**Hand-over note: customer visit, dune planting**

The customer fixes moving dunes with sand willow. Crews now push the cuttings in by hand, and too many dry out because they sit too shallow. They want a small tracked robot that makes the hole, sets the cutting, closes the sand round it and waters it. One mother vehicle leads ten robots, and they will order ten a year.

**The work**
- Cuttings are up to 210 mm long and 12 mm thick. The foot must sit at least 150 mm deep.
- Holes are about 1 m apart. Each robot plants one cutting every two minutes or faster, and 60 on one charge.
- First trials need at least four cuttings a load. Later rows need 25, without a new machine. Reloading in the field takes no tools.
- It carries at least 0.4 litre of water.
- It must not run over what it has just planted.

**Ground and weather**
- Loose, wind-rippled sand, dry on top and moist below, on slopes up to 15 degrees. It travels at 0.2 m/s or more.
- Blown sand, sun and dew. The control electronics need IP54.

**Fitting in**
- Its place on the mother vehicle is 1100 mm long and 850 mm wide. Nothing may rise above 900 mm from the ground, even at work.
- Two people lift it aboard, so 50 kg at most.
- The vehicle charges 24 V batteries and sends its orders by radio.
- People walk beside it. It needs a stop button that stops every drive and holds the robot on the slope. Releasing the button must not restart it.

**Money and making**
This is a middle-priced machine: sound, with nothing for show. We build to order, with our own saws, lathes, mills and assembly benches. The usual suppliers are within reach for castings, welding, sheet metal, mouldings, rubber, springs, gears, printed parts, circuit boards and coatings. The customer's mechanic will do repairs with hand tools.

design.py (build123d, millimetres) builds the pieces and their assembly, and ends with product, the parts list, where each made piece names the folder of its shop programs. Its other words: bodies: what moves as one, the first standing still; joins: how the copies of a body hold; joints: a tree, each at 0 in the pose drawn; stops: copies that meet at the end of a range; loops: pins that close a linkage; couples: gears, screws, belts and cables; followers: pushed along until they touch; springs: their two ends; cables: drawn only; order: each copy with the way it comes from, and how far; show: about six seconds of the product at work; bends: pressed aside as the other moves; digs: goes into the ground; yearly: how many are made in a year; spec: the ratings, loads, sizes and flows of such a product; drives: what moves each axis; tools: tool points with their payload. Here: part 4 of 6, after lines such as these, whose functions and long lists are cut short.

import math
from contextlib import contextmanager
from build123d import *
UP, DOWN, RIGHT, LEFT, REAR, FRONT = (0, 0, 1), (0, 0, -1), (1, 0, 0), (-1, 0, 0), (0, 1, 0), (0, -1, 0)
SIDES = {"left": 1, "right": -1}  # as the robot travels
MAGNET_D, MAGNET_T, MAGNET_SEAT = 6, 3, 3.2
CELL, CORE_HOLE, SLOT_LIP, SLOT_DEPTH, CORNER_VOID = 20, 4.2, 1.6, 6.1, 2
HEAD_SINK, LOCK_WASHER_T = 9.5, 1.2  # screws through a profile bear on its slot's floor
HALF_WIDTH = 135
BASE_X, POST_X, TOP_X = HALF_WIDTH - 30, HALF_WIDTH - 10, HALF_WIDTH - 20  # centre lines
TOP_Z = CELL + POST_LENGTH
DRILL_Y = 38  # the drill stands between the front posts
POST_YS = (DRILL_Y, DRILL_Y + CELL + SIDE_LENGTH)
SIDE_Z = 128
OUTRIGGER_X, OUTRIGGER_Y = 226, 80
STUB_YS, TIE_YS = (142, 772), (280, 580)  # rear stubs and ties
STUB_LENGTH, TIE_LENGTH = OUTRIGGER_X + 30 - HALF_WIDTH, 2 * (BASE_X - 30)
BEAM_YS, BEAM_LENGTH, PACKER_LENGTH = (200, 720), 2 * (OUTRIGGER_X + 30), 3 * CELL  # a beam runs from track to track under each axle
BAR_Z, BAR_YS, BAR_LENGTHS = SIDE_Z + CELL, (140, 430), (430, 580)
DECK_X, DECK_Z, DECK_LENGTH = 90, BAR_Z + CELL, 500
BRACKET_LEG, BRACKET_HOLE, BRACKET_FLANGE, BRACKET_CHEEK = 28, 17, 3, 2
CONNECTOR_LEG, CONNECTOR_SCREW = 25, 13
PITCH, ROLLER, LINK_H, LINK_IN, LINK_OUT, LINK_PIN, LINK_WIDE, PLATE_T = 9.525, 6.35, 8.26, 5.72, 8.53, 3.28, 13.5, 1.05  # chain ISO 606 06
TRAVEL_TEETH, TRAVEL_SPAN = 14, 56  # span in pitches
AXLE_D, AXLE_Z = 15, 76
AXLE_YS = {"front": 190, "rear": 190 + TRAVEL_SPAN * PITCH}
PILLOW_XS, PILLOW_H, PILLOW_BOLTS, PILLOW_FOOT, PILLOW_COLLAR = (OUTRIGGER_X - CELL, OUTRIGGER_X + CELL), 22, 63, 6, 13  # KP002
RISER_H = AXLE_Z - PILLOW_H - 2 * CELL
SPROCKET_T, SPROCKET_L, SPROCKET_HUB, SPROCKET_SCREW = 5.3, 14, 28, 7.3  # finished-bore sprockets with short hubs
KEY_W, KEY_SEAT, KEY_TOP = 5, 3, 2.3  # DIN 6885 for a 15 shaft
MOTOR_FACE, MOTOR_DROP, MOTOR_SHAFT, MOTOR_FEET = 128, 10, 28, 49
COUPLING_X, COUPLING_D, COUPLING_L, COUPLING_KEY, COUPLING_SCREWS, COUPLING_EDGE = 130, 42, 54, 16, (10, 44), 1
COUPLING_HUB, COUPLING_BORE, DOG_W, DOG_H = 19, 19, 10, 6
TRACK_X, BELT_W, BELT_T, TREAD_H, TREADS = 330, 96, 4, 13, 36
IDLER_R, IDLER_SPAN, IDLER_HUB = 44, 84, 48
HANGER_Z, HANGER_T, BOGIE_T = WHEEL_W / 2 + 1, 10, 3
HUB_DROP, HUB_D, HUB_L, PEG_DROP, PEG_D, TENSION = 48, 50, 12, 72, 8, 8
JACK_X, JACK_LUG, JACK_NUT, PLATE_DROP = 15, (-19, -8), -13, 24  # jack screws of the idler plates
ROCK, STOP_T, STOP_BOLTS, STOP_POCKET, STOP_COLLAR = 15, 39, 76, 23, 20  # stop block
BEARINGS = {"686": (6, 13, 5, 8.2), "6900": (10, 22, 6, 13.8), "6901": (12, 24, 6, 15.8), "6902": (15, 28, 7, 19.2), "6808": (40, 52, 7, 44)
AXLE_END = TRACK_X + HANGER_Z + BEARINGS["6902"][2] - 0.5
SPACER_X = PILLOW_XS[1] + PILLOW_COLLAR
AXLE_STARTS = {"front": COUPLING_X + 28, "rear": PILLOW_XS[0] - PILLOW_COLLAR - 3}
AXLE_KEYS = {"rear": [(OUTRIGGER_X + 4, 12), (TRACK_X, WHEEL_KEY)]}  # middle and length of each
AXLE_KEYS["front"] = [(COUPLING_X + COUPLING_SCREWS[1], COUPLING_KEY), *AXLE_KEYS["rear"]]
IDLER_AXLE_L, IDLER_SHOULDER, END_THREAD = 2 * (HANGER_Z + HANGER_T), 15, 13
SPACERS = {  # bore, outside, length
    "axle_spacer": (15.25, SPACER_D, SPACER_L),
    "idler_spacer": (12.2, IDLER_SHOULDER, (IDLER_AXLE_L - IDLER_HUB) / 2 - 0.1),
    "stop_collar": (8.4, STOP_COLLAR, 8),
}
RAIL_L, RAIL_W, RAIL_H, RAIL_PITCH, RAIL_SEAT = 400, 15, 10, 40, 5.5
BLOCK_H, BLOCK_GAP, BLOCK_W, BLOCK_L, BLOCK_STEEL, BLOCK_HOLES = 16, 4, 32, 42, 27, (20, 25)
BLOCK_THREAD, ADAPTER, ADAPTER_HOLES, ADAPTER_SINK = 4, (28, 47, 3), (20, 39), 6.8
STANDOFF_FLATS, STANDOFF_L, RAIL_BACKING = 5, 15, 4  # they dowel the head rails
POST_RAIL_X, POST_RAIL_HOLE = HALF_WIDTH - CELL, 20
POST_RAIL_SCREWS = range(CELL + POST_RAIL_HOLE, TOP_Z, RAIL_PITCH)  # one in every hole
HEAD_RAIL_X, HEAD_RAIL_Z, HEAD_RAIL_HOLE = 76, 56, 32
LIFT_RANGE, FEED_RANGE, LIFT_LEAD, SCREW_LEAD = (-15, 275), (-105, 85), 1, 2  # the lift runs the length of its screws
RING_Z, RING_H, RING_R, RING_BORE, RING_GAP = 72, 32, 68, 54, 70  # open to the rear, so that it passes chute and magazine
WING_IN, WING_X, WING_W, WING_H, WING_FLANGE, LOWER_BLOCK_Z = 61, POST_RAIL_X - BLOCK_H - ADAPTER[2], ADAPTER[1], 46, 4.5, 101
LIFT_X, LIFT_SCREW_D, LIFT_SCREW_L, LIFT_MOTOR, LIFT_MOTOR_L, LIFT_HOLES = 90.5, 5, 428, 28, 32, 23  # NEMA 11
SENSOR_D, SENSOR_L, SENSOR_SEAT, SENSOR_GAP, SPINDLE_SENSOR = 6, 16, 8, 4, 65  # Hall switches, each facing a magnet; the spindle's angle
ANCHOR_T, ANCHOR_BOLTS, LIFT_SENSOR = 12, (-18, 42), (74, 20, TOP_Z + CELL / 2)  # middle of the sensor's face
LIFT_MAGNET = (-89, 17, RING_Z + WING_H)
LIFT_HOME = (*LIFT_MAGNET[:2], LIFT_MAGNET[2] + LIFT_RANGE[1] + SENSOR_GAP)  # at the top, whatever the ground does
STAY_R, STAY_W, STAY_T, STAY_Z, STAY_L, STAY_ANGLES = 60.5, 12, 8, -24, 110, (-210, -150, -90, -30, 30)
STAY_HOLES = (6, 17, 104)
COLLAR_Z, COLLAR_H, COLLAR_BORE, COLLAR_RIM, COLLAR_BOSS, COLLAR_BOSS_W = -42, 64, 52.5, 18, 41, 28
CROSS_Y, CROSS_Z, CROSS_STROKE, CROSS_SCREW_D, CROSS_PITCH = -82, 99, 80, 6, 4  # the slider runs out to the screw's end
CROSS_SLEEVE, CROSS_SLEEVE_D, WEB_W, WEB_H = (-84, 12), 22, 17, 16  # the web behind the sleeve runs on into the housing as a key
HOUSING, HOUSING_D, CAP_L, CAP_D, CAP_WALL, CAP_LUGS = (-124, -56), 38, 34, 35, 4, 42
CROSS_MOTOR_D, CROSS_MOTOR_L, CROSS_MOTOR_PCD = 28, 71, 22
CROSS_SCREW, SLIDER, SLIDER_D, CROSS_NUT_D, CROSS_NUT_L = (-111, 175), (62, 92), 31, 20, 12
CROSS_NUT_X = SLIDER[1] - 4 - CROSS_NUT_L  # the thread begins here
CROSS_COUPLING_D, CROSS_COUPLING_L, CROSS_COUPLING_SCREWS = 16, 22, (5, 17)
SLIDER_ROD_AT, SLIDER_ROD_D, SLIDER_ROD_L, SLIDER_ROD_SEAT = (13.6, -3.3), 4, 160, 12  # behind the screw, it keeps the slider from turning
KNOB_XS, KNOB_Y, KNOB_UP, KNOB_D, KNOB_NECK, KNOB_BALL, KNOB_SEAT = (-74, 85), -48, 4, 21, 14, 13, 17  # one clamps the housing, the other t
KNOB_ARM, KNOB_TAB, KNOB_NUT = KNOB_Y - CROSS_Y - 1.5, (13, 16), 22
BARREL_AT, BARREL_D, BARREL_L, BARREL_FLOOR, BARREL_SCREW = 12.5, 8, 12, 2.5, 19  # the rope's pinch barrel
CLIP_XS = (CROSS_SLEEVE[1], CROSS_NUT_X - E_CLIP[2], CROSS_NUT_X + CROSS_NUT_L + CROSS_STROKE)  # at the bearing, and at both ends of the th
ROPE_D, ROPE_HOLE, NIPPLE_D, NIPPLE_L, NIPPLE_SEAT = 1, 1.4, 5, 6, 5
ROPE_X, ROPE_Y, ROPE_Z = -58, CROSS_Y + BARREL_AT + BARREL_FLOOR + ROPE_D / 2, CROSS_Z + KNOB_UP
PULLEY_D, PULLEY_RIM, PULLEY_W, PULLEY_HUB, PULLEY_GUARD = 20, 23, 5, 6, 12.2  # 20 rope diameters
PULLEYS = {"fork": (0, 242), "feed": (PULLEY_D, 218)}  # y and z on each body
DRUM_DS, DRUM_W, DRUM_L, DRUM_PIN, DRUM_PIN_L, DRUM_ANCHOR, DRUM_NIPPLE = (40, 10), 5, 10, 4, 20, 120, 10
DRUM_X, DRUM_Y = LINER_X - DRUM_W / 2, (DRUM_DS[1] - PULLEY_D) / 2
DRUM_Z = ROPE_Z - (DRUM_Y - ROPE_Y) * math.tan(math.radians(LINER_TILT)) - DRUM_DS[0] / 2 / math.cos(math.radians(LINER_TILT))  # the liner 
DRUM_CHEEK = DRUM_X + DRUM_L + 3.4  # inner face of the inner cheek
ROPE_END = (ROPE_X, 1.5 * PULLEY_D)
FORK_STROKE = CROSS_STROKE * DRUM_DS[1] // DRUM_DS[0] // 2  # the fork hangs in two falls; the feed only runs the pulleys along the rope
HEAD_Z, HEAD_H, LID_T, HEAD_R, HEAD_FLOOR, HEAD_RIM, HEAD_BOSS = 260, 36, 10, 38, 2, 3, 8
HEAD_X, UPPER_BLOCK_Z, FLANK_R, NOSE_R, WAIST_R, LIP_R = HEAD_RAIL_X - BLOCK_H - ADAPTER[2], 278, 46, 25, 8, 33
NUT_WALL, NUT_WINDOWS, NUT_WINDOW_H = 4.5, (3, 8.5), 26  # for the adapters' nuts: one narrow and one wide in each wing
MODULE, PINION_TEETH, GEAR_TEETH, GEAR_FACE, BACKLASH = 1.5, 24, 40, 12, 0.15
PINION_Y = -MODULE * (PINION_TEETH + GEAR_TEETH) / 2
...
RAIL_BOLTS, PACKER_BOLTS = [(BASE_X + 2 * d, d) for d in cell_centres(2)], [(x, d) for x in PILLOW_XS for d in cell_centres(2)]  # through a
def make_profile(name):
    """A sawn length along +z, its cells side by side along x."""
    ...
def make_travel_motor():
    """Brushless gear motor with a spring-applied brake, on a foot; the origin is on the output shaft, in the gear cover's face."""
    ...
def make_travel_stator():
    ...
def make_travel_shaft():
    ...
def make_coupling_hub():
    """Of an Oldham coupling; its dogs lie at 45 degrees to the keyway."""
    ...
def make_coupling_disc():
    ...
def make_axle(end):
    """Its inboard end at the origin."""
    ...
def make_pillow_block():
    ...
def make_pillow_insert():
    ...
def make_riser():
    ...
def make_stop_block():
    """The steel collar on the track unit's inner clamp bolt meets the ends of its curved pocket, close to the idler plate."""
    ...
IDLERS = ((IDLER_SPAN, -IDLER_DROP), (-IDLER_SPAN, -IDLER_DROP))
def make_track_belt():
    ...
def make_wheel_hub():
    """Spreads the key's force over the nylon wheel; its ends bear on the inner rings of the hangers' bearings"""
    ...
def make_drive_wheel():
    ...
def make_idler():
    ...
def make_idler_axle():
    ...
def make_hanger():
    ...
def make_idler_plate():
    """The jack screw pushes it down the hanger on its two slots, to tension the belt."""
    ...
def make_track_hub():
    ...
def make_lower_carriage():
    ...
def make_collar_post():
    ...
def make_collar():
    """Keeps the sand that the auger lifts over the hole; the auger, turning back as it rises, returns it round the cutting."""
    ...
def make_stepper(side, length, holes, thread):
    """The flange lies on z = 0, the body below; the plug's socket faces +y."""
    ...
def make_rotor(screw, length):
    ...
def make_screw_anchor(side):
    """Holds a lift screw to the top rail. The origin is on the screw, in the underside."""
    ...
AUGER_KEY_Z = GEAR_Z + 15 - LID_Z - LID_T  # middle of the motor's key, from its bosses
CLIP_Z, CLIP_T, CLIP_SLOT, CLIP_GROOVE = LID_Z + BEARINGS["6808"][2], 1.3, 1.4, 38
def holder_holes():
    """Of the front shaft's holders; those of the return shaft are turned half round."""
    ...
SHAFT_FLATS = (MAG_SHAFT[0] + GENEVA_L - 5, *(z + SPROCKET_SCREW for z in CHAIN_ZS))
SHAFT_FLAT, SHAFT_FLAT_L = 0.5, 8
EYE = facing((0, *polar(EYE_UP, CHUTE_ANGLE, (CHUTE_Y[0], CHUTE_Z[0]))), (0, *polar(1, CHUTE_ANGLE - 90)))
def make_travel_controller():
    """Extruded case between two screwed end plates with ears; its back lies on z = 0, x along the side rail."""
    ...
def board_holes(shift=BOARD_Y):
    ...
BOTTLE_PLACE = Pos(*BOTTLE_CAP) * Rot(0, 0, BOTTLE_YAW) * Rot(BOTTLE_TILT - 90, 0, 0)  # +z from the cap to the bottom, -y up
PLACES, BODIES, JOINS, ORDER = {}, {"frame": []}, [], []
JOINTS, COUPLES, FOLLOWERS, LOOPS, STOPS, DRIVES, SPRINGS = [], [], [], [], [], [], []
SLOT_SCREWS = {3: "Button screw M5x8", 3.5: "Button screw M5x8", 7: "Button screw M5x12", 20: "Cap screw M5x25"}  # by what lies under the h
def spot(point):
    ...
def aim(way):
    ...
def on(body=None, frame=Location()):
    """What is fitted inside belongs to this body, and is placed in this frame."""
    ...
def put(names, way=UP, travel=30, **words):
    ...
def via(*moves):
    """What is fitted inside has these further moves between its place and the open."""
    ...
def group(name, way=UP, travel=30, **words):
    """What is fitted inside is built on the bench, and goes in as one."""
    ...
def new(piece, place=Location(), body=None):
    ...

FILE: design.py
def fit(piece, place=Location(), way=UP, travel=30, body=None, **joins):
    """Places one copy and lists its step; press=other, glue=other and so on name its joins."""
    name = new(piece, place, body)
    put([name], way, travel)
    JOINS.extend([name, other, kind] for kind, other in joins.items())
    return name


def screws(piece, points, out=UP, body=None, travel=None):
    """In metal, screws and nuts without a lock washer go in with thread locker."""
    names = [new(piece, facing(point, out), body) for point in points]
    put(names, out, travel or float(piece.split("x")[-1]) + 2)
    return names


def slot_nut(point, out, along, d=5):
    """Dropped into the slot and given a quarter turn."""
    seat_point = Vector(point) - Vector(out) * SLOT_LIP
    put([new(f"Hammer nut M{d}", facing(seat_point, out, along))], out, 6, turn={"at": spot(seat_point), "axis": aim(out), "angle": 90})


@contextmanager
def slotted(points, out, along, thick, travel=None):
    """Hammer nuts first, then what is fitted inside, then the screws."""
    for point in points:
        slot_nut(point, out, along)
    yield
    screws(SLOT_SCREWS[thick], [Vector(point) + Vector(out) * thick for point in points], out, travel=travel)


def sunk_screws(piece, points, out=UP):
    """Through a profile: each head lies on a lock washer, on the floor of the slot."""
    seats = [Vector(point) - Vector(out) * SLOT_DEPTH for point in points]
    put([new("Lock washer M5", facing(point, out)) for point in seats], out, SLOT_DEPTH + 2)
    screws(piece, [point + Vector(out) * LOCK_WASHER_T for point in seats], out)


def corner(point, a, b):
    point, a, b = Vector(point), Vector(a), Vector(b)
    with slotted([point + a * BRACKET_HOLE], b, a, BRACKET_FLANGE, BRACKET_LEG + 2), slotted([point + b * BRACKET_HOLE], a, b, BRACKET_FLANGE, BRACKET_LEG + 2):
        fit("Corner bracket", facing(point, b, a), a + b, 12)


def bearing(number, place, inner, outer, way=UP, travel=10):
    """Its inner ring on one body and its outer ring on another."""
    rings = new(f"Bearing {number} inner ring", place, inner), new(f"Bearing {number} outer ring", place, outer)
    put(rings, way, travel)
    return rings


def joint(name, kind, base, at=(0, 0, 0), axis=UP, **words):
    """The body that it moves has the joint's name."""
    JOINTS.append({"name": name, "type": kind, "on": base, "moves": name, "at": spot(at), "axis": aim(axis), **words})


def drive(name, by, rated, peak, speed, **words):
    DRIVES.append({"joint": name, "by": list(by), "rated": rated, "peak": peak, "speed": speed, **words})


def lay_base():
    mid = CELL / 2
    for s in SIDES.values():
        fit("Base rail", facing((s * BASE_X, 0, mid), REAR, (s, 0, 0)))
    for y in TIE_YS:
        fit("Tie", facing((-TIE_LENGTH / 2, y, mid), RIGHT, REAR))
        for s in SIDES.values():
            sunk_screws("Cap screw M5x65", [(s * HALF_WIDTH, y + d, mid) for d in cell_centres(2)], (s, 0, 0))
    for s in SIDES.values():
        point = Vector(s * HALF_WIDTH, STUB_YS[0] - CELL, mid)
        fit("Slot connector", facing(point, FRONT, (s, 0, 0)), FRONT, STUB_YS[0])
        for y, way in zip(STUB_YS, (1, -1)):
            fit("Stub", facing((s * HALF_WIDTH, y, mid), (s, 0, 0), (0, s, 0)), (s, 0, 0))
            sunk_screws("Cap screw M5x65", [(s * TIE_LENGTH / 2, y + d, mid) for d in cell_centres(2)], (-s, 0, 0))
            corner((s * HALF_WIDTH, y + way * CELL, mid), (s, 0, 0), (0, way, 0))
        screws("Set screw M5x6", [point + (s * CONNECTOR_SCREW, 0.1, 0)], FRONT)
        screws("Set screw M5x6", [point + (-s * 0.1, -CONNECTOR_SCREW, 0)], (s, 0, 0))
        bolts = [(s * x, y + s * d, CELL) for y in STUB_YS for x, d in zip(PILLOW_XS, cell_centres(2))]
        with group(f"outrigger {s}"):
            fit("Outrigger", facing((s * OUTRIGGER_X, OUTRIGGER_Y, CELL + mid), REAR, RIGHT))
            for point in bolts:
                slot_nut(point, DOWN, REAR)
        sunk_screws("Cap screw M5x20", [(x, y, 0) for x, y, _ in bolts], DOWN)
    for y in BEAM_YS:  # the beams take the tracks' moment; the stubs only locate the outriggers
        rails, packers = [[(s * x, y + d) for s in SIDES.values() for x, d in bolts] for bolts in (RAIL_BOLTS, PACKER_BOLTS)]
        for z, bolts in ((0, rails), (CELL, packers)):
            for at in bolts:
                slot_nut((*at, z), DOWN, REAR)
        for s in SIDES.values():
            fit("Packer", facing((s * OUTRIGGER_X - PACKER_LENGTH / 2, y, mid), RIGHT, REAR), DOWN)
        fit("Cross beam", facing((-BEAM_LENGTH / 2, y, -mid), RIGHT, REAR), DOWN)
        for piece, bolts in (("Cap screw M5x20", rails), ("Cap screw M5x40", packers)):
            sunk_screws(piece, [(*at, -CELL) for at in bolts], DOWN)


def lay_axle(name, end):
    """In the frame of its track unit, but with Z from the robot's middle."""
    top, foot = AXLE_D / 2 - KEY_SEAT, 2 * CELL - AXLE_Z
    bolts = [(x, foot, z) for z in PILLOW_XS for x in (-PILLOW_BOLTS / 2, PILLOW_BOLTS / 2)]
    with slotted(bolts, REAR, RIGHT, RISER_H + PILLOW_FOOT):
        with group(name, path=[[30 * v for v in aim(UP)], [0, 0, 60]]), on(name):
            fit(f"{end.title()} axle", Pos(0, 0, AXLE_STARTS[end]))
            fit("Key 5x12", facing((0, top, AXLE_KEYS["rear"][0][0]), REAR, UP), REAR, 6)
            sprocket = fit("Travel sprocket", Pos(0, 0, OUTRIGGER_X), UP, AXLE_END - OUTRIGGER_X + 5)
            screws("Set screw M4x5", [(0, top + KEY_W + 5, OUTRIGGER_X + SPROCKET_SCREW)], REAR)
            for z, out in zip(PILLOW_XS, (DOWN, UP)):
                place = facing((0, 0, z), out, (out[2], 0, 0))
                put([new("Pillow block", place, "frame"), new("Pillow block insert", place)], out, 125)
                screws("Set screw M3x4", [(0, AXLE_D / 2 + 4, z + out[2] * (PILLOW_COLLAR - 2.5))], REAR)
            if end == "front":
                fit("Key 5x16", facing((0, top, AXLE_KEYS[end][0][0]), REAR, UP), REAR, 6)
        for z in PILLOW_XS:
            fit("Riser", facing((0, foot, z), REAR, RIGHT), RIGHT, 90)
    return sprocket


def lay_travel_motor(axle):
    top = AXLE_D / 2 - KEY_SEAT
    bolts = [(x, CELL - AXLE_Z, BASE_X - CELL / 2 + z) for x, z in corners(2 * MOTOR_FEET, CELL)]
    place = Pos(0, 0, MOTOR_FACE)
    with slotted(bolts, REAR, RIGHT, 3):
        motor, stator, shaft = new("Travel motor", place), new("Travel motor stator", place), new("Travel motor shaft", place, axle)
        put([motor, stator, shaft], REAR, 120)
    with on(axle):
        fit("Key 5x16", facing((0, top, COUPLING_X + COUPLING_SCREWS[0]), REAR, UP), REAR, 6)
        put([new("Coupling hub", Pos(0, 0, COUPLING_X)), new("Coupling disc", Pos(0, 0, COUPLING_X + COUPLING_HUB)), new("Coupling hub", Pos(0, 0, COUPLING_X + COUPLING_L) * Rot(0, 180, 0))])
    drive(axle, (motor, shaft), 18, 40, 240, brake=True)


def lay_hanger(unit, axle, outside):
    """One cheek of a track unit, with +Z away from the wheel. Gives what lies under the clamp nut."""
    fit("Hanger", Pos(0, 0, HANGER_Z))
    bearing("6902", Pos(0, 0, HANGER_Z), axle, unit, DOWN)
    fit("Carriage bolt M8x30", facing((0, -HUB_DROP, HANGER_Z + COACH_H + 0.2), DOWN, RIGHT), DOWN, 32)
    z = HANGER_Z + HANGER_T + BOGIE_T
    fit("Idler plate", Pos(0, 0, z - BOGIE_T))
    fit("Nut M4", facing((JACK_X, JACK_NUT, z - BOGIE_T / 2), FRONT, UP), UP, 12)
    screws("Set screw M4x20", [(JACK_X, 20 - PLATE_DROP, z - BOGIE_T / 2)], REAR, travel=48)
    for piece, thick in (("Track hub", HUB_L), ("Large washer M8", 2)) if outside else (("Stop collar", SPACERS["stop_collar"][2]),):
        seat_piece = fit(piece, Pos(0, -HUB_DROP, z))
        z += thick
    fit("Nut M8", Pos(0, -HUB_DROP, z))
    return seat_piece


def lay_track(unit, axle):
    wide, face, idlers = BEARINGS["6901"][2], IDLER_AXLE_L / 2 + BOGIE_T, []
    stop_z = OUTRIGGER_X + 1.5 * CELL - TRACK_X
    with slotted([(x, 1.5 * CELL - AXLE_Z, stop_z) for x in (-STOP_BOLTS / 2, STOP_BOLTS / 2)], UP, RIGHT, 7, STOP_T + 8):
        stop = fit("Stop block", Pos(0, 0, stop_z))
    fit("Axle spacer", Pos(0, 0, SPACER_X - TRACK_X), UP, 105, axle)
    with on(unit):
        with group(f"{unit}, inner half", UP, 100), on(frame=Rot(0, 180, 0)):
            collar = lay_hanger(unit, axle, False)
        fit("Key 5x32", facing((0, AXLE_D / 2 - KEY_SEAT, 0), REAR, UP), REAR, 6, axle)
        with group(f"{unit}, wheels in their belt", UP, 100):  # they come off as one when the belt is changed
            with on(axle), group(f"{unit}, wheel", travel=55):
                wheel = fit("Drive wheel")
                fit("Wheel hub", travel=45, glue=wheel)
            for k, centre in enumerate(IDLERS):
                name = f"{unit} idler {k + 1}"
                with on(frame=Pos(*centre)), group(name):
                    idlers.append(fit("Idler", body=name))
                    bearing("6901", Pos(0, 0, -IDLER_HUB / 2), unit, name, DOWN)
                    fit("Idler axle", travel=60)
                    bearing("6901", Pos(0, 0, IDLER_HUB / 2 - wide), unit, name, UP, 16)
                    for way in (DOWN, UP):
                        fit("Idler spacer", facing((0, 0, way[2] * IDLER_HUB / 2), way), way, 9)
            belt = new("Track belt")
            put([belt], in_place="wound")  # it is laid round the three wheels while they are still loose
            with group(f"{unit}, outer half"):
                lay_hanger(unit, axle, True)
            screws("Button screw M6x12", [(*centre, face) for centre in IDLERS])
        screws("Button screw M6x12", [(*centre, -face) for centre in IDLERS], DOWN)
        z = HANGER_Z + BEARINGS["6902"][2]
        fit("Large washer M6", Pos(0, 0, z), body=axle)
        screws("Button screw M6x12", [(0, 0, z + 1.6)], body=axle)
    joint(unit, "hinge", "frame", range=[-ROCK, ROCK], holds_by="load")  # the ground sets it
    STOPS.extend({"joint": unit, "at": angle, "between": [collar, stop]} for angle in (-ROCK, ROCK))
    for k, centre in enumerate(IDLERS):
        joint(f"{unit} idler {k + 1}", "hinge", unit, (*centre, 0))
        COUPLES.append({"follows": f"{unit} idler {k + 1}", "drive": axle, "between": [idlers[k], wheel], "belt": belt})


def lay_travel(side, s):
    sprockets = {}
    for end, y in AXLE_YS.items():
        axle = f"{side} {end} axle"
        joint(axle, "hinge", "frame", (s * TRACK_X, y, AXLE_Z), RIGHT)
        with on(frame=facing((0, y, AXLE_Z), (s, 0, 0), (0, s, 0))):
            if end == "front":
                lay_travel_motor(axle)
            sprockets[end] = lay_axle(axle, end)
            if end == "front":
                screws("Set screw M5x10", [(0, AXLE_D / 2 - KEY_SEAT + KEY_W + 10, COUPLING_X + z) for z in COUPLING_SCREWS], REAR, axle)
            with on(frame=Pos(0, 0, TRACK_X)):
                lay_track(f"{side} {end} track", axle)
    chain = new("Travel chain", facing((s * OUTRIGGER_X, AXLE_YS["front"], AXLE_Z), RIGHT, REAR))
    put([chain], in_place="wound")
    COUPLES.append({"follows": f"{side} rear axle", "drive": f"{side} front axle", "between": [sprockets["rear"], sprockets["front"]], "belt": chain})


def lay_supply():
    with on(frame=Pos(0, BATTERY_Y, CELL)):
        with slotted([(s * TRAY_BOLT_X, y, 0) for s in SIDES.values() for y in STRAP_YS], UP, REAR, TRAY_T + STRAP_T):
            fit("Battery tray")
            fit("Battery", Pos(0, 0, TRAY_T))
            for y in STRAP_YS:
                fit("Battery strap", Pos(0, y, TRAY_T), travel=80)
    _, long, high = BOX
    with on(frame=Pos(0, BOX_Y, CELL)):
        with slotted([(*at, 0) for at in corners(2 * BASE_X, BOX_EARS)], UP, REAR, 7):
            with group("box"):
                box = fit("Control box")
                with on(frame=Pos(HEAT_AT[0], HEAT_AT[1] + BOARD_Y)):
                    sink = fit("Heat sink", way=DOWN, glue=box)  # the glue seals the floor
                    heat = fit("Heat block", travel=high, glue=sink)  # thermal epoxy
                    fit("Gap pad", Pos(0, 0, HEAT_BLOCK[2]), travel=high, glue=heat)
                with on(frame=facing((0, -long / 2, ENTRY_Z), FRONT, RIGHT)):
                    put([new(piece, Pos(0, 0, ENTRY_STANDS)) for piece in ("Cable entry frame", "Cable entry grommets")], UP, 10)
                    screws("Cap screw M5x25", [(*at, ENTRY_STANDS + ENTRY[2] - ENTRY_SINK) for at in corners(*ENTRY_BOLTS)])
                    for piece, z in (("Washer M5", BOX_WALL), ("Nut M5", BOX_WALL + 1)):
                        put([new(piece, facing((*at, -z), DOWN, RIGHT)) for at in corners(*ENTRY_BOLTS)], DOWN, 12)
        with via((0, 4, 0), (0, 0, high)):  # down behind the entry's bolts
            fit("Control board", Pos(0, BOARD_Y, BOARD_Z), travel=4)
        screws("Tapping screw 2.9x9.5", [(*at, BOARD_Z + BOARD[2]) for at in board_holes()])
        fit("Relay", Pos(*RELAY_AT, BOX_WALL), travel=high)
        screws("Tapping screw 3.5x13", [(RELAY_AT[0], RELAY_AT[1] + 21, 15)])
        for piece, x in FUSE_XS.items():
            fit(piece, facing((x, long / 2, FUSE_Z), REAR, RIGHT), REAR, 36)
            fit("Fuse holder nut", facing((x, long / 2 - BOX_WALL, FUSE_Z), FRONT, RIGHT), FRONT, 33)
        fit("Box gasket", Pos(0, 0, high))
        with on(frame=Pos(0, 0, high + GASKET_FITTED)):
            with group("lid", travel=50):
                fit("Box lid")
                for piece, at in (("Stop button", STOP_AT), ("Isolator", ISOLATOR_AT)):
                    fit(piece, Pos(*at, BOX_WALL), travel=50)
                    fit("Switch nut", Pos(*at, -4), DOWN, 46)
                fit("Reset button", Pos(*RESET_AT, BOX_WALL), travel=36)
                fit("Reset button nut", Pos(*RESET_AT, -4), DOWN, 32)
            screws("Tapping screw 3.5x13", [(*at, BOX_WALL) for at in corners(*BOX_SCREWS)])


def lay_posts():
    mid = CELL / 2
    for s in SIDES.values():
        x = s * POST_X
        for y in POST_YS:
            fit("Post", Pos(x, y, CELL))
            for way in (-1, 1):
                corner((x, y + way * mid, CELL), (0, way, 0), UP)
        fit("Side rail", facing((x, DRILL_Y + mid, SIDE_Z), REAR, RIGHT), (s, 0, 0))
        corner((x, POST_YS[0] + mid, SIDE_Z + mid), REAR, UP)
        with via((s * 60, 0, 0), (0, 0, 400)):
            corner((x, POST_YS[1] - mid, SIDE_Z - mid), FRONT, DOWN)
        with slotted([(s * HALF_WIDTH, CONTROLLER_AT[0] + d * CONTROLLER_BOLTS / 2, SIDE_Z) for d in (-1, 1)], (s, 0, 0), REAR, 3):
            fit("Travel controller", facing((s * HALF_WIDTH, *CONTROLLER_AT), (s, 0, 0), (0, s, 0)), UP, 80)
        for z in POST_RAIL_SCREWS:
            slot_nut((s * POST_RAIL_X, DRILL_Y, z), (-s, 0, 0), UP, 3)
        fit("Post rail", facing((s * POST_RAIL_X, DRILL_Y, CELL), (-s, 0, 0), UP), (-s, 0, 0))
        with via((0, -80, 0)):
            screws("Cap screw M3x10", [(s * (POST_RAIL_X - RAIL_SEAT), DRILL_Y, z) for z in POST_RAIL_SCREWS], (-s, 0, 0), travel=2 * RAIL_H)

def lay_deck():
    mid = CELL / 2
    bolts = [(s * POST_X, y, SIDE_Z + mid) for s in SIDES.values() for y in BAR_YS]
    for point in bolts:
        slot_nut(point, UP, REAR)
    with group("deck", path=[[0, 0, 4], [0, 15, 0], [0, 0, 400]]):
        for piece, y, length in zip(("Front bar", "Rear bar"), BAR_YS, BAR_LENGTHS):
            fit(piece, facing((-length / 2, y, BAR_Z), RIGHT, REAR))
        for s in SIDES.values():
            with group(f"deck rail {s}"):
                fit("Deck rail", facing((s * DECK_X, BAR_YS[0] - mid, DECK_Z), REAR, RIGHT))
                for y in BAR_YS:
                    slot_nut((s * DECK_X, y, DRIVE_Z), DOWN, REAR)
            sunk_screws("Cap screw M5x20", [(s * DECK_X, y, BAR_Z - mid) for y in BAR_YS], DOWN)
        lay_indexer()
    sunk_screws("Cap screw M5x20", [(x, y, z + CELL) for x, y, z in bolts], UP)


def lay_top_rails():
    mid = CELL / 2
    for side, s in SIDES.items():
        fit("Top rail", facing((s * TOP_X, 0, TOP_Z + mid), REAR, RIGHT))
        for y in POST_YS:
            for way in (-1, 1):
                with via((s * 60, 0, 0)):
                    corner((s * POST_X, y + way * mid, TOP_Z), (0, way, 0), DOWN)
        with on(frame=Pos(s * LIFT_X, DRILL_Y, TOP_Z)):
            fit("Nut M5", Pos(0, 0, -NUTS[5][1]) * Rot(0, 0, 90), travel=36)
            bolts = [Vector(s * (TOP_X - CELL - LIFT_X), y, mid) for y in ANCHOR_BOLTS]
            for point in bolts:
                slot_nut(point, (-s, 0, 0), REAR)
            fit(f"{side.title()} screw anchor")
            for point, way in zip(bolts, (-1, 1)):
                with via((0, 0, -10), (0, way * 60, 0), (0, 0, 120)):
                    screws(SLOT_SCREWS[7], [point - (7 * s, 0, 0)], (-s, 0, 0), travel=18)
            fit("Nut M5", Pos(0, 0, CELL) * Rot(0, 0, 90), travel=10)
    fit("Proximity sensor", Pos(0, DRILL_Y) * facing(LIFT_SENSOR, REAR), REAR, 20, glue="Left screw anchor-1")
    fit("Proximity sensor", Pos(0, DRILL_Y) * Pos(*LIFT_HOME), DOWN, 20, glue="Right screw anchor-1")


def lay_indexer():
    under = DRIVE_Z - DRIVE_PLATE_T
    with slotted([(s * DECK_X, y, DRIVE_Z) for s in SIDES.values() for y in DRIVE_PLATE_BOLTS], DOWN, REAR, DRIVE_PLATE_T):
        plate = fit("Drive plate", Pos(0, CRANK_Y, under), DOWN)
    with on(frame=Pos(0, CRANK_Y)):
        motor, shaft = new("Index motor", Pos(0, 0, under)), new("Index motor shaft", Pos(0, 0, under), "crank")
        put([motor, shaft], DOWN)
        screws("Button screw M4x8", [(*at, DRIVE_Z) for at in INDEX_HOLES])
        fit("Proximity sensor", Pos(*CRANK_SENSOR, CAM_Z - 1 - SENSOR_L), DOWN, glue=plate)
    with on("gate", Pos(*GATE_AT, DRIVE_Z)), group("gate"):
        gate = fit("Gate")
        follower = fit("Pin 5x10", Pos(*polar(GATE_ARM, GATE_ARM_ANGLE), 3), travel=12, glue=gate)
    fit("Shoulder screw", Pos(*GATE_AT, DRIVE_Z), travel=55)
    fit("Nut M5", facing((*GATE_AT, under), DOWN, RIGHT), DOWN, 10)
    with on("crank", Pos(0, CRANK_Y, CAM_Z)):
        with group("crank"):
            cam = fit("Crank cam")
            fit("Pin 6x14", Pos(*polar(CRANK_R, CRANK_ANGLE), CAM_T / 2), travel=16, glue=cam)
            fit("Insert M3x4", facing((0, CAM_HUB / 2 - 0.3, CAM_SCREW_Z), REAR), REAR, 6, press=cam)
            fit("Magnet", Pos(*CRANK_SENSOR, 0), DOWN, 5, glue=cam)
        screws("Set screw M3x5", [(0, CAM_HUB / 2, CAM_SCREW_Z)], REAR)
    face = BAR_YS[0] - CELL / 2
    with slotted([(x, face, BAR_Z) for x in (-CHUTE_BOLTS / 2, CHUTE_BOLTS / 2)], FRONT, RIGHT, 7):
        with group("chute", FRONT):
            chute = fit("Chute", Pos(0, face, BAR_Z))
            fit("Proximity sensor", facing(HEIGHT_SENSOR, REAR), REAR, 40, glue=chute)
            fit("Light sensor", EYE, EYE.z_axis.direction, 30, glue=chute)
    for x, y in [(s * DECK_X, y) for s in SIDES.values() for y in FOOT_YS]:
        with slotted([(x, y - FOOT_PITCH / 2, FLOOR_Z - FOOT_H)], UP, REAR, 7):
            foot = fit("Magazine foot", Pos(x, y, FLOOR_Z - FOOT_H))
        fit("Insert M4x8", Pos(x, y + FOOT_PITCH / 2, FLOOR_Z), travel=10, press=foot)
        if y == FOOT_YS[0]:
            fit("Pin 5x20", Pos(x, y + FOOT_DOWEL, FLOOR_Z - DOWEL_SEAT), travel=10, glue=foot)
    joint("crank", "hinge", "frame", (0, CRANK_Y, CAM_Z))
    joint("gate", "hinge", "frame", (*GATE_AT, DRIVE_Z), range=[0, GATE_SWING + round(math.degrees(CAM_PLAY / GATE_ARM), 1)])  # the cam's swing, and the pin's play in its groove
    FOLLOWERS.append({"joint": "gate", "between": [follower, cam], "pushed": True})
    drive("crank", (motor, shaft), 1.8, 2.4, 180)  # the bridge's current limit sets the peak


def lay_magazine():
    shafts, wide, sprockets = ("index", "return shaft"), BEARINGS["6900"][2], {}
    tops = [z - TRAY_DROP for z in CHAIN_ZS]
    rings = {name: [] for name in shafts}
    columns, ends = [(0, y - MAG_Y) for y in COLUMN_YS], dict(zip(shafts, (Pos(0, 0), Location((0, MAG_L), 180))))
    holes = [tuple((end * Pos(*at)).position)[:2] for end in ends.values() for at in holder_holes()]
    hub, ball_r = MAG_SHAFT[0] + GENEVA_L, PLUNGER[2] / 2
    seated = hub + math.sqrt(ball_r ** 2 - (DETENT_HOLE / 2) ** 2)

    def holders(piece, z):
        for name, end in ends.items():
            with on(frame=end):
                with group(f"{piece} {name}", DOWN):
                    holder = fit(piece, Pos(0, 0, z))
                    if (piece, name) == ("Lower bearing holder", "index"):  # the detent keeps the chains in step while the magazine is off the robot
                        fit("Insert M6x8", facing((0, DETENT_R, z - HOLDER_HS[0]), DOWN), DOWN, 10, press=holder)
                        body = new("Detent body", facing((0, DETENT_R, hub + DETENT_GAP), DOWN))
                        put([body, new("Detent ball", facing((0, DETENT_R, seated - ball_r + PLUNGER[3]), DOWN), "detent")], UP, 25)
                    rings[name].append(bearing("6900", Pos(0, 0, z - wide), name, "frame")[0])
                fit("Sprocket spacer", Pos(0, 0, z), travel=10, body=name)
                fit("Nut plate", Pos(0, 0, z + TRAY_T), travel=10)

    def clamp(level, screw, z):
        under = z - sum(HOLDER_BUSHES[level])
        put([new(f"{level.title()} holder bush", Pos(*at, z)) for at in holes], DOWN, z - under)
        put([new("Lock washer M4", facing((*at, under), DOWN)) for at in holes], DOWN, 5)
        screws(screw, [(*at, under - LOCK_WASHER_M4[2]) for at in holes], DOWN)

    with group("magazine", path=[[0, 0, 26], [0, 600, 0]]), on(frame=Pos(0, MAG_Y)):
        fit("Chain tray", Pos(0, 0, tops[0]))
        for at in columns:
            fit("Magazine column", Pos(*at, tops[0]))
        screws("Button screw M5x12", [(*at, tops[0] - TRAY_T) for at in columns], DOWN)
        holders("Lower bearing holder", tops[0] - TRAY_T)
        fit("Magazine floor", Pos(0, 0, FLOOR_Z), DOWN)  # it hangs on the bushes' flanges, unclamped; no thread locker comes near it
        clamp("lower", "Button screw M4x25", tops[0] - TRAY_T)
        with group("upper tray"):
            fit("Chain tray", Pos(0, 0, tops[1]))
            holders("Upper bearing holder", tops[1] - TRAY_T)
            clamp("upper", "Button screw M4x30", tops[1] - TRAY_T)
        fit("Magazine spine", facing((0, SPINE_GAP, tops[1] + CELL), REAR, UP))
        sunk_screws("Cap screw M5x45", [(*at, tops[1] + 2 * CELL) for at in columns])
        for name, end in ends.items():
            with on(frame=end):
                fit("Spine end", Pos(0, 0, tops[1] + 2 * CELL))
                screws("Button screw M5x16", [(0, SPINE_GAP - 6, tops[1] + 1.5 * CELL)], FRONT)
                with on(name):
                    sprockets[name] = [fit("Magazine sprocket", Pos(0, 0, z), RIGHT, 90) for z in CHAIN_ZS]
                    shaft = fit("Magazine shaft", Pos(0, 0, MAG_SHAFT[0]), DOWN, MAG_SHAFT[1] - MAG_SHAFT[0])
                    JOINS.extend([ring, shaft, "glue"] for ring in rings[name])
                    screws("Set screw M4x10", [(0, MAG_SHAFT_D / 2 - SHAFT_FLAT + 10, z) for z in SHAFT_FLATS[1:]], REAR)
                joint(name, "hinge", "frame", (0, 0, CHAIN_ZS[0]))
        joint("detent", "slide", "frame", (0, DETENT_R, seated), UP, range=[0, PLUNGER[3] - DETENT_GAP])
        wheel = fit("Geneva wheel", Pos(0, 0, MAG_SHAFT[0]), DOWN, 18, "index")
        screws("Set screw M4x10", [(0, MAG_SHAFT_D / 2 - SHAFT_FLAT + 10, SHAFT_FLATS[0])], REAR, "index", GENEVA_HUB / 2)
        chains = [new("Magazine chain", Pos(0, 0, z) * Rot(0, 0, 90)) for z in CHAIN_ZS]
        put(chains, in_place="wound")  # the return shaft's four screws are slackened, the shaft is drawn back, and they are tightened again
        inside = TAB_OUT + TUBE_D / 2 - math.sqrt((TUBE_D / 2 - TUBE_WALL) ** 2 - (HEADS["ISO7380"][3][0] / 2) ** 2)
        for k in range(TUBES):
            with on(frame=Rot(0, 0, 90) * MAG_LINKS[-k * TUBE_STEP]):
                fit("Seedling tube", Pos(0, TAB_OUT + TUBE_D / 2, TUBE_Z), REAR)
                with via((0, 0, TUBE_L)):
                    screws("Button screw M3x8", [(0, inside, z + TAB_HOLE) for z in CHAIN_ZS], REAR)
                with via((0, 0, 12), [-80 * v for v in aim(RIGHT)], [60 * v for v in aim(REAR)]):
                    put([new("Nut M3", facing((0, TAB_OUT - PLATE_T, z + TAB_HOLE), FRONT, RIGHT)) for z in CHAIN_ZS], FRONT, 5)
    screws("Thumb screw M4x12", [(s * DECK_X, y + FOOT_PITCH / 2, FLOOR_Z + FLOOR_T) for s in SIDES.values() for y in FOOT_YS], travel=22)
    FOLLOWERS.append({"joint": "index", "between": [wheel, "Pin 6x14-1"], "pushed": True})
    FOLLOWERS.append({"joint": "detent", "between": ["Detent ball-1", wheel], "toward": -1})
    COUPLES.extend({"follows": "return shaft", "drive": "index", "between": [sprockets["return shaft"][k], sprockets["index"][k]], "belt": chain} for k, chain in enumerate(chains))


def guide_block(x, z, body):
    """It faces the drill; its adapter is screwed on."""
    with on(body, facing((x, 0, z), (-math.copysign(1, x), 0, 0), UP)):
        put([new("Guide block"), new("Guide block seals")], RIGHT, RAIL_L)
        fit("Block adapter", Pos(0, 0, BLOCK_H))
        screws("Countersunk screw M3x6", [(*at, BLOCK_H + ADAPTER[2]) for at in corners(*BLOCK_HOLES)])


def adapter_screws(piece, s, x, z):
    screws(piece, [(s * (x + ADAPTER[2]), y, z + dz) for dz, y in corners(*ADAPTER_HOLES)], (s, 0, 0))


def fix_rail(s, z, *way_out):
    """The standoff comes from the drill's side, the screw from outside."""
    put([new("Rail standoff", facing((s * (HEAD_RAIL_X - RAIL_SEAT), 0, z), (-s, 0, 0), REAR))], path=[list(move) for move in way_out])
    screws("Button screw M3x16", [(s * (HEAD_RAIL_X + RAIL_BACKING), 0, z)], (s, 0, 0), travel=34)


def lay_pulley(body, holder):
    name, centre = f"{body} pulley", Vector(ROPE_X, *PULLEYS[body])
    with on(body, facing(centre + Vector(RIGHT) * PULLEY_HUB / 2, LEFT)):
        fit("Insert M4x6", travel=8, press=holder)
        put([new("Pulley inner ring"), new("Pulley sheave", body=name)], UP, 20)
        screws("Button screw M4x12", [(0, 0, PULLEY_HUB)])
    joint(name, "hinge", body, centre, RIGHT, holds_by="load")  # the rope turns it


def lay_drum(carriage):
    with on("drum", facing((DRUM_X, DRUM_Y, DRUM_Z), RIGHT, REAR)), group("drum", FRONT, 50):
        drum = fit("Rope drum")
        fit("Wire nipple", facing((*polar(DRUM_NIPPLE, DRUM_ANCHOR), DRUM_W / 2), (*polar(1, DRUM_ANCHOR), 0)), DOWN, 8, glue=drum)
    fit("Pin 4x20", facing((DRUM_CHEEK, DRUM_Y, DRUM_Z), LEFT), LEFT, DRUM_PIN_L + 2, glue=carriage)
    joint("drum", "hinge", "lift", (DRUM_X, DRUM_Y, DRUM_Z), RIGHT)
    COUPLES.append({"follows": "drum", "drive": "cross", "ratio": math.degrees(2 / DRUM_DS[0]), "cable": True})


def lay_cross_actuator(carriage):
    """In a frame whose z is the actuator's axis, x the rear and y up."""
    face, neck = HOUSING[0] - CAP_WALL, KNOB_Y - CROSS_Y

    def knob(z, length):
        with group(f"knob {length}", RIGHT, length):
            ball = fit("Knob", facing((neck, KNOB_UP, z), RIGHT, UP))
            fit(f"Set screw M5x{length}", facing((neck + KNOB_SEAT, KNOB_UP, z), RIGHT, UP), LEFT, KNOB_SEAT + 2, glue=ball)

    with group("cross motor", DOWN, 45):
        fit("Cross housing", Pos(0, 0, HOUSING[0]))
        with group("cross cap", DOWN):
            motor, shaft = new("Cross motor", Pos(0, 0, face)), new("Cross motor shaft", Pos(0, 0, face), "cross screw")
            put([motor, new("Cross motor encoder", Pos(0, 0, face)), shaft])
            fit("Cross cap", Pos(0, 0, HOUSING[0]), travel=55)
            screws("Button screw M3x8", [(*polar(CROSS_MOTOR_PCD / 2, angle), HOUSING[0]) for angle in range(45, 360, 90)])
            fit("Cross coupling", Pos(0, 0, HOUSING[0] + 1), travel=14, body="cross screw")
            screws("Set screw M3x5", [(0, 7.5, HOUSING[0] + 1 + CROSS_COUPLING_SCREWS[0])], REAR, "cross screw")
        screws("Tapping screw 2.9x9.5", [(0, s * CAP_LUGS / 2, HOUSING[0] - 3) for s in (1, -1)], DOWN)
        fit("Nut M5", facing((KNOB_NUT, KNOB_UP, KNOB_XS[0]), RIGHT, REAR), FRONT, 20)
        knob(KNOB_XS[0], 40)
    _, ring = bearing("686", Pos(0, 0, CROSS_SLEEVE[1] - BEARINGS["686"][2]), "cross screw", "lift")
    JOINS.append([ring, carriage, "glue"])
    with group("cross screw", travel=140), on("cross"):
        nut, lead = new("Cross nut", Pos(0, 0, CROSS_NUT_X)), new("Cross lead screw", Pos(0, 0, CROSS_SCREW[0]), "cross screw")
        put([nut, lead])
        stops = [fit("E-clip 4", Pos(0, 0, x), LEFT, 10, "cross screw") for x in CLIP_XS[1:]]
        with group("slider", DOWN, 210):
            slider = fit("Slider", Pos(0, 0, SLIDER[0]))
            fit("Slider rod", facing((*SLIDER_ROD_AT, SLIDER[0] + SLIDER_ROD_SEAT), DOWN), DOWN, 15, glue=slider)
            fit("Pinch barrel", facing((BARREL_AT, KNOB_UP, KNOB_XS[1]), RIGHT, UP), RIGHT, 22)
            fit("Insert M3x4", facing((BARREL_SCREW, KNOB_UP + KNOB_TAB[1] / 2 + GLUE, KNOB_XS[1]), REAR), REAR, 6, press=slider)
            screws("Button screw M3x6", [(BARREL_SCREW, KNOB_UP + BARREL_D / 2 + 6, KNOB_XS[1])], REAR)  # its tip locks the barrel
            knob(KNOB_XS[1], 35)
        screws("Tapping screw 2.9x9.5", [(2 - SLIDER_D / 2, 0, CROSS_NUT_X + CROSS_NUT_L / 2)], LEFT)
        fit("E-clip 4", Pos(0, 0, CLIP_XS[0]), LEFT, 10, "cross screw")
    with via((0, 0, 20), (0, -60, 0)):
        screws("Set screw M3x5", [(0, CROSS_SCREW_D / 2 + 5, HOUSING[0] + 1 + CROSS_COUPLING_SCREWS[1])], REAR, "cross screw")
    joint("cross", "slide", "lift", (0, 0, SLIDER[0]), range=[0, CROSS_STROKE])
    joint("cross screw", "hinge", "lift")
    STOPS.extend({"joint": "cross", "at": at, "between": [nut, stop]} for at, stop in zip((0, CROSS_STROKE), stops))  # on the screw's axis; the tip's sensor homes the axis
    COUPLES.append({"follows": "cross screw", "drive": "cross", "ratio": -360 / CROSS_PITCH, "between": [lead, nut], "unit": True})
    drive("cross", (motor, shaft), 50, 60, 14.7)  # the bridge's current limit sets the peak


def lay_spindle():
    fit("Spindle", Location((0, 0, SPINDLE_Z), AUGER_TURN), body="auger")
    with on("sleeve", Rot(0, 0, AUGER_TURN)):
        fit("Thrust ring", Pos(0, 0, THRUST_Z), travel=90)
        fit("Sleeve", Pos(0, 0, SLEEVE[0]), DOWN, 90)
        for s in SIDES.values():  # each is run in until its shoulder meets the sleeve
            screws("Dog screw M5x16", [(s * (SLEEVE_D / 2 + DOG_SCREW[1] - DOG[1]), 0, THRUST_Z)], (s, 0, 0))
    with on("fork", Pos(0, 0, FORK_Z)), group("fork", FRONT, 70):
        fork = fit("Fork")
        for at, (low, _) in GUIDE_RODS.items():
            rod = fit("Guide rod", Pos(*at, low), travel=18, glue=fork)
        fit("Magnet", Pos(*TIP_SENSOR[:2], ROD_L), travel=5, glue=rod)
        for at in SPRING_RODS:
            fit("Insert M5x8", Pos(*at, FORK_H), travel=10, press=fork)
        screws("Tapping screw 2.9x6.5", [(x, TAB_Y[0], TAB_SCREW_Z) for x in TAB_SCREWS], FRONT)
        with on(frame=Pos(0, 0, -FORK_Z)):
            lay_pulley("fork", fork)
        with on(frame=Rot(0, 0, WIPER_ANGLE)):
            screws("Tapping screw 2.9x6.5", FORK_SCREWS, REAR)
            fit("Wiper", way=DOWN)
            screws("Tapping screw 2.9x9.5", [(*at, -WIPER_SEAT) for at in WIPER_SCREWS], DOWN)
    joint("auger", "hinge", "feed", (0, 0, SPINDLE_Z))
    joint("fork", "slide", "feed", (0, 0, FORK_Z), DOWN, range=[0, FORK_STROKE])
    joint("sleeve", "slide", "auger", (0, 0, FORK_Z), DOWN, range=[0, FORK_STROKE])
    LOOPS.append({"between": ["fork", "sleeve"], "at": spot((0, 0, THRUST_Z)), "axis": aim(UP), "type": "slot", "along": aim(REAR)})


def lay_head():
    wide, out = BEARINGS["6808"][2], (*polar(1, SPINDLE_SENSOR), 0)
    carriage = fit("Upper carriage", Pos(0, 0, HEAD_Z))
    bearing("6808", Pos(0, 0, GEAR_Z - wide), "auger", "feed", travel=36)
    for at, zs in BUSH_ZS.items():
        for z in zs[::-1]:
            fit("Ball bush", Pos(*at, z), DOWN, z + BUSH_L + 2 - zs[0], glue=carriage)
    with group("spindle", DOWN, 66):
        lay_spindle()
    lay_pulley("feed", carriage)
    for at in SPRING_RODS:  # the springs lift the fork, shut the tip and keep the rope taut
        spring = fit("Fork spring", Pos(*at, SPRING_SEAT), travel=36)
        fit("Spring screw", Pos(*at, FORK_Z + FORK_H), travel=76, body="fork")
        SPRINGS.append({"copy": spring, "from": ["feed", spot((*at, SPRING_SEAT))], "to": ["fork", spot((*at, SPRING_SEAT + SPRING_L))]})
    for at in LID_DOWELS:
        fit("Pin 4x16", Pos(*at, LID_Z - DOWEL_SEAT), travel=20, press=carriage)
    with group("scoop", path=[[0, 0, -SCOOP_FLANGE], [0, 60, 0]]):
        scoop = fit("Scoop", Pos(0, 0, HEAD_Z))
        fit("Magnet", facing(Vector(SCOOP_MAGNET) - Vector(REAR) * MAGNET_T, REAR), REAR, 5, glue=scoop)
    screws("Tapping screw 2.9x9.5", [(*at, HEAD_Z - SCOOP_FLANGE) for at in LID_SCREWS[2:]], DOWN)
    with on("auger", Location((0, 0, GEAR_Z), AUGER_TURN)):
        fit("Key 5x20", facing((0, KEY_SEAT - NECK_D / 2, GEAR_L / 2), FRONT, UP), FRONT, 6)
        with group("spindle gear", travel=42):
            gear = fit("Spindle gear")
            fit("Magnet", facing((*polar(GEAR_HUB / 2 - MAGNET_SEAT, SPINDLE_SENSOR), GEAR_MAGNET), out), out, 5, glue=gear)
    fit("Proximity sensor", facing((*polar(GEAR_HUB / 2 + 2, SPINDLE_SENSOR), GEAR_Z + GEAR_MAGNET), out), out, 12, glue=carriage)
    fit("Proximity sensor", Pos(*TIP_SENSOR), travel=10, glue=carriage)
    fit("Magnet", facing(FEED_MAGNET, DOWN), travel=5, glue=carriage)
    with group("gear lid"):
        lid = fit("Gear lid", Pos(0, 0, LID_Z))
        bearing("6808", Pos(0, 0, LID_Z), "auger", "feed", DOWN)
        with on(frame=Pos(0, PINION_Y, LID_Z + LID_T)):
            mesh, bosses = Rot(0, 0, 180 / PINION_TEETH), [polar(WORM_BOSS_R, angle) for angle in WORM_BOSSES]
            bush = SPACERS["lid_bush"][2]
            for at in bosses:
                fit("Lid bush", Pos(*at, -bush), travel=12, glue=lid)
            motor, shaft = new("Auger gearbox"), new("Auger motor shaft", mesh, "pinion")
            put([motor, new("Auger motor can"), shaft], UP, 35)
            put([new("Washer M6", facing((*at, -bush), DOWN)) for at in bosses], DOWN, 8)
            screws("Button screw M6x16", [(*at, -bush - 1.6) for at in bosses], DOWN)
            with on("pinion", mesh):
                low, key = GEAR_Z + GEAR_STEP - LID_Z - LID_T, PINION_BORE / 2 - 1.8
                fit("Key 3x16", facing((0, key, AUGER_KEY_Z), REAR, UP), REAR, 4)
                pinion = fit("Pinion", Pos(0, 0, low), DOWN, 25)
                screws("Set screw M4x5", [(0, key + PINION_KEY + 5, low + PINION_SCREW)], REAR)
            joint("pinion", "hinge", "feed")
    screws("Tapping screw 3.5x19", [(*at, LID_Z + LID_T) for at in LID_SCREWS])
    fit("Retaining ring", Pos(0, 0, CLIP_Z), travel=8, body="auger")
    with via((20, 80, 0)):
        fit("Dust cap", Pos(0, 0, LID_Z + LID_T), travel=4)
    screws("Tapping screw 2.9x13", [(*at, LID_Z + LID_T + DUST_CAP_H - 2.5) for at in CAP_SCREWS])
    for s in SIDES.values():
        for side in (-1, 1):
            put([new("Nut M3", facing((s * (HEAD_X - NUT_WALL), y, UPPER_BLOCK_Z + z), (-s, 0, 0), REAR)) for z, y in corners(*ADAPTER_HOLES) if y * side > 0], (0, side, 0), 12)
    COUPLES.append({"follows": "pinion", "drive": "auger", "ratio": -GEAR_TEETH / PINION_TEETH, "between": [pinion, gear]})
    drive("auger", (motor, shaft), 6.3, 20, 576)


def lay_auger():
    with on("auger", Rot(0, 0, AUGER_TURN)):
        with group("auger", DOWN, SPINDLE_Z + SPIGOT_L - SLEEVE[0] + 5):
            auger = fit("Auger", Pos(0, 0, AUGER_Z))
            fit("Felt ring", Pos(0, 0, FELT_Z), UP, SPINDLE_Z + SPIGOT_L - FELT_Z + 2)
        for angle in CHUCK_ANGLES:
            at_rail = abs(polar(1, angle + AUGER_TURN)[1]) < 0.5
            with via(*[(0, -60, 0)] * at_rail):
                screws("Chuck screw M3x25", [(*polar(DIMPLE_R + 25, angle), SPINDLE_Z + CHUCK_SCREW_Z)], (*polar(1, angle), 0), travel=12)
        for k, angle in enumerate((PETAL_TURN, PETAL_TURN + 180)):
            name, link = f"petal {k + 1}", LINK_AT[1] - PETAL_HINGE[1]
            with on(frame=Pos(0, 0, PETAL_HINGE[1]) * Rot(0, 0, angle)):
                petal = fit("Petal", way=DOWN, travel=20, body=name)
                fit("Pin 3x28", facing((PETAL_HINGE[0], -HINGE_L / 2, 0), REAR), REAR, 45, glue=auger)
                for way in (FRONT, REAR):
                    fit("Pin 3x8", facing((LINK_AT[0], way[1] * (LINK_FLOOR + 0.3), link), way), way, 40, name, glue=petal)
                joint(name, "hinge", "auger", (PETAL_HINGE[0], 0, 0), FRONT, range=[0, PETAL_OPEN])
                LOOPS.append({"between": ["sleeve", name], "at": spot((LINK_AT[0], 0, link)), "axis": aim(REAR), "type": "slot", "along": aim(RIGHT)})

def lay_feed():
    """The motor rides on the head, and climbs a fixed screw."""
    face = HEAD_Z + SHELF[1]
    with on(frame=Pos(*FEED_AT) * Rot(0, 0, FEED_ANGLE)):
        place = facing((0, 0, face), DOWN, REAR)
        with group("feed motor", UP, 220):
            motor, rotor, lead = new("Feed motor", place, "feed"), new("Feed motor rotor", place, "feed rotor"), new("Feed screw", Pos(0, 0, FEED_SCREW_Z))
            put([motor, rotor, lead])
            fit("Nut M6", Pos(0, 0, RING_Z + FEED_FLOOR), DOWN, FEED_SCREW_END)
        fit("Nut M6", facing((0, 0, RING_Z), DOWN), DOWN, 12)
        with via((*polar(70, FEED_ANGLE), 0)):
            screws("Button screw M3x12", [(*at, HEAD_Z + SHELF[0]) for at in corners(FEED_HOLES, FEED_HOLES)], DOWN, "feed")
        joint("feed rotor", "hinge", "feed", (0, 0, face))
    joint("feed", "slide", "lift", (0, 0, HEAD_Z), range=list(FEED_RANGE))
    COUPLES.append({"follows": "feed rotor", "drive": "feed", "ratio": 360 / SCREW_LEAD, "between": [rotor, lead], "unit": True})
    drive("feed", (motor, rotor), 150, 250, 15)


def lay_top_plate():
    with group("top plate", UP, 130):
        plate = fit("Top plate", Pos(0, 0, PLATE_Z))
        for piece, s in (("Pin 6x50", 1), ("Feed sensor", -1)):
            fit(piece, facing((s * STOP_PIN[0], STOP_PIN[1], PLATE_Z + STOP_PIN_SEAT), DOWN), DOWN, 15, glue=plate)
        fit("Lance", facing((0, 0, PLATE_Z - STEADY_NOSE + LANCE_SEAT), DOWN), DOWN, 10, glue=plate)
        fit("Magnet", facing((LIFT_SENSOR[0], PLATE_ARM[1], LIFT_SENSOR[2] - LIFT_RANGE[0]), FRONT), REAR, 5, glue=plate)
        fit("Wire nipple", Pos(*ROPE_END, PLATE_Z + NIPPLE_SEAT), travel=10)
    for s in SIDES.values():
        fix_rail(s, HEAD_RAIL_Z + HEAD_RAIL_HOLE + 9 * RAIL_PITCH, (-s * 22, 0, 0), (0, 0, 60))


def lay_drill():
    with group("drill", UP, 560), on("lift"):
        carriage = fit("Lower carriage", Pos(0, 0, RING_Z))
        lay_drum(carriage)
        fit("Magnet", facing(LIFT_MAGNET, DOWN), travel=5, glue=carriage)
        for s in SIDES.values():
            fit("Head rail", facing((s * HEAD_RAIL_X, 0, HEAD_RAIL_Z), (-s, 0, 0), UP), travel=70)
            fix_rail(s, HEAD_RAIL_Z + HEAD_RAIL_HOLE, (-s * 40, 0, 0), (0, 0, -100))
        with on("feed"), group("head", UP, 560):
            lay_head()
            for s in SIDES.values():
                with group(f"upper block {s}", (s, 0, 0), 20):
                    guide_block(s * HEAD_RAIL_X, UPPER_BLOCK_Z, "feed")
                adapter_screws("Button screw M3x12", s, HEAD_X, UPPER_BLOCK_Z)
        lay_auger()
        lay_feed()
        lay_top_plate()
        for side, s in SIDES.items():
            outward, rotor, at = (s, 0, 0), f"{side} lift rotor", Pos(s * LIFT_X, 0, RING_Z)
            unit = [new("Lift motor", at), new("Lift motor rotor", at, rotor), new("Lift screw", Pos(s * LIFT_X, 0, CELL), "frame")]
            put(unit, DOWN, LIFT_SCREW_L)
            screws("Cap screw M2.5x8", [(s * LIFT_X + x, y, RING_Z + WING_FLANGE) for x, y in corners(LIFT_HOLES, LIFT_HOLES)], travel=WING_H + 8)
            for z, y in corners(*ADAPTER_HOLES):
                fit("Insert M3x5", facing((s * WING_X, y, LOWER_BLOCK_Z + z), outward), outward, 7, press=carriage)
            joint(rotor, "hinge", "lift", (s * LIFT_X, 0, RING_Z))
            COUPLES.append({"follows": rotor, "drive": "lift", "ratio": 360 / LIFT_LEAD, "between": unit[1:], "unit": True})
        for angle in STAY_ANGLES:
            with on(frame=Rot(0, 0, angle)):
                fit("Collar post", Pos(STAY_R, 0, STAY_Z), DOWN)
                screws("Button screw M3x10", [(RING_R - 1, 0, STAY_Z + STAY_HOLES[2])], RIGHT)
        fit("Collar", Pos(0, 0, COLLAR_Z), DOWN, 160)
        for angle in STAY_ANGLES:
            with on(frame=Rot(0, 0, angle)):
                screws("Button screw M3x10", [(RING_R - 1, 0, STAY_Z + z) for z in STAY_HOLES[:2]], RIGHT)
        with on(frame=facing((0, CROSS_Y, CROSS_Z), RIGHT, REAR)):
            lay_cross_actuator(carriage)
        for s in SIDES.values():
            with group(f"lower block {s}", (s, 0, 0), 20):
                guide_block(s * POST_RAIL_X, LOWER_BLOCK_Z, "lift")
            adapter_screws("Button screw M3x8", s, WING_X, LOWER_BLOCK_Z)
    joint("lift", "slide", "frame", (0, 0, RING_Z), range=list(LIFT_RANGE))
    COUPLES.append({"follows": "fork", "drive": "cross", "ratio": FORK_STROKE / CROSS_STROKE, "cable": True})
    drive("lift", ("Lift motor-1", "Lift motor rotor-1"), 125, 170, 6)


def lay_water():
    with slotted([(PILLOW_XS[0], PUMP_Y + y, 2 * CELL) for y in (-PUMP_BOLTS / 2, PUMP_BOLTS / 2)], UP, REAR, 3):
        fit("Pump", Pos(PILLOW_XS[0], PUMP_Y, 2 * CELL))
    top = BAR_Z + CELL / 2
    with slotted([(CRADLE_X + x, BAR_YS[1], top) for x in (-CRADLE_BOLTS / 2, CRADLE_BOLTS / 2)], UP, RIGHT, 7):
        cradle = fit("Bottle cradle", Pos(CRADLE_X, BAR_YS[1], top))
    with on(frame=BOTTLE_PLACE):
        with group("bottle", FRONT, 70):
            fit("Bottle")
            fit("Bottle cap", way=DOWN, travel=16)
        tie = new("Bottle tie", Pos(0, 0, BOTTLE_TIE))
        put([tie], in_place="tied")
        JOINS.extend([tie, held, "tie"] for held in (cradle, "Bottle-1"))


lay_base()
lay_supply()
for side_name, side_sign in SIDES.items():
    lay_travel(side_name, side_sign)
lay_posts()
with on(frame=Pos(0, DRILL_Y)):
    lay_drill()
lay_deck()
lay_top_rails()
lay_magazine()
lay_water()


def copies(name, piece):
    return [place * piece for place in PLACES[name]]


if __name__ == "__main__":
    assembly = Compound(children=[
        *copies("Base rail", make_profile("base_rail")),  # Base rail
        *copies("Tie", make_profile("tie")),  # Tie
        *copies("Stub", make_profile("stub")),  # Stub
        *copies("Outrigger", make_profile("outrigger")),  # Outrigger
        *copies("Cross beam", make_profile("cross_beam")),  # Cross beam
        *copies("Packer", make_profile("packer")),  # Packer
        *copies("Post", make_profile("post")),  # Post
        *copies("Side rail", make_profile("side_rail")),  # Side rail
        *copies("Top rail", make_profile("top_rail")),  # Top rail
        *copies("Front bar", make_profile("front_bar")),  # Front bar
        *copies("Rear bar", make_profile("rear_bar")),  # Rear bar
        *copies("Deck rail", make_profile("deck_rail")),  # Deck rail
        *copies("Magazine column", make_profile("magazine_column")),  # Magazine column
        *copies("Magazine spine", make_profile("magazine_spine")),  # Magazine spine
        *copies("Corner bracket", make_corner_bracket()),  # Corner bracket
        *copies("Slot connector", make_slot_connector()),  # Slot connector
        *copies("Travel motor", make_travel_motor()),  # Travel motor
        *copies("Travel motor stator", make_travel_stator()),  # Travel motor stator
        *copies("Travel motor shaft", make_travel_shaft()),  # Travel motor shaft
        *copies("Travel controller", make_travel_controller()),  # Travel controller
        *copies("Coupling hub", make_coupling_hub()),  # Coupling hub
        *copies("Coupling disc", make_coupling_disc()),  # Coupling disc
        *copies("Front axle", make_axle("front")),  # Front axle
        *copies("Rear axle", make_axle("rear")),  # Rear axle
        *copies("Axle spacer", make_spacer("axle_spacer")),  # Axle spacer
        *copies("Riser", make_riser()),  # Riser
        *copies("Stop block", make_stop_block()),  # Stop block
        *copies("Stop collar", make_spacer("stop_collar")),  # Stop collar
        *copies("Pillow block", make_pillow_block()),  # Pillow block
        *copies("Pillow block insert", make_pillow_insert()),  # Pillow block insert
        *copies("Travel sprocket", make_sprocket(TRAVEL_TEETH, AXLE_D, True)),  # Travel sprocket
        *copies("Travel chain", make_chain(TRAVEL_LINKS)),  # Travel chain
        *copies("Track belt", make_track_belt()),  # Track belt
        *copies("Drive wheel", make_drive_wheel()),  # Drive wheel
        *copies("Wheel hub", make_wheel_hub()),  # Wheel hub
        *copies("Idler spacer", make_spacer("idler_spacer")),  # Idler spacer
        *copies("Idler", make_idler()),  # Idler
        *copies("Idler axle", make_idler_axle()),  # Idler axle
        *copies("Hanger", make_hanger()),  # Hanger
        *copies("Idler plate", make_idler_plate()),  # Idler plate
        *copies("Track hub", make_track_hub()),  # Track hub
        *copies("Post rail", make_rail(POST_RAIL_HOLE)),  # Post rail
        *copies("Head rail", make_rail(HEAD_RAIL_HOLE)),  # Head rail
        *copies("Guide block", make_guide_block()),  # Guide block
        *copies("Guide block seals", make_block_seals()),  # Guide block seals
        *copies("Block adapter", make_block_adapter()),  # Block adapter
        *copies("Rail standoff", make_standoff()),  # Rail standoff
        *copies("Lower carriage", make_lower_carriage()),  # Lower carriage
        *copies("Collar post", make_collar_post()),  # Collar post
        *copies("Collar", make_collar()),  # Collar
        *copies("Lift motor", make_stepper(LIFT_MOTOR, LIFT_MOTOR_L, LIFT_HOLES, 2.5)),  # Lift motor
        *copies("Lift motor rotor", make_rotor(LIFT_SCREW_D, LIFT_MOTOR_L)),  # Lift motor rotor
        *copies("Lift screw", make_pin(LIFT_SCREW_D, LIFT_SCREW_L)),  # Lift screw
        *copies("Left screw anchor", make_screw_anchor(1)),  # Left screw anchor
        *copies("Right screw anchor", make_screw_anchor(-1)),  # Right screw anchor
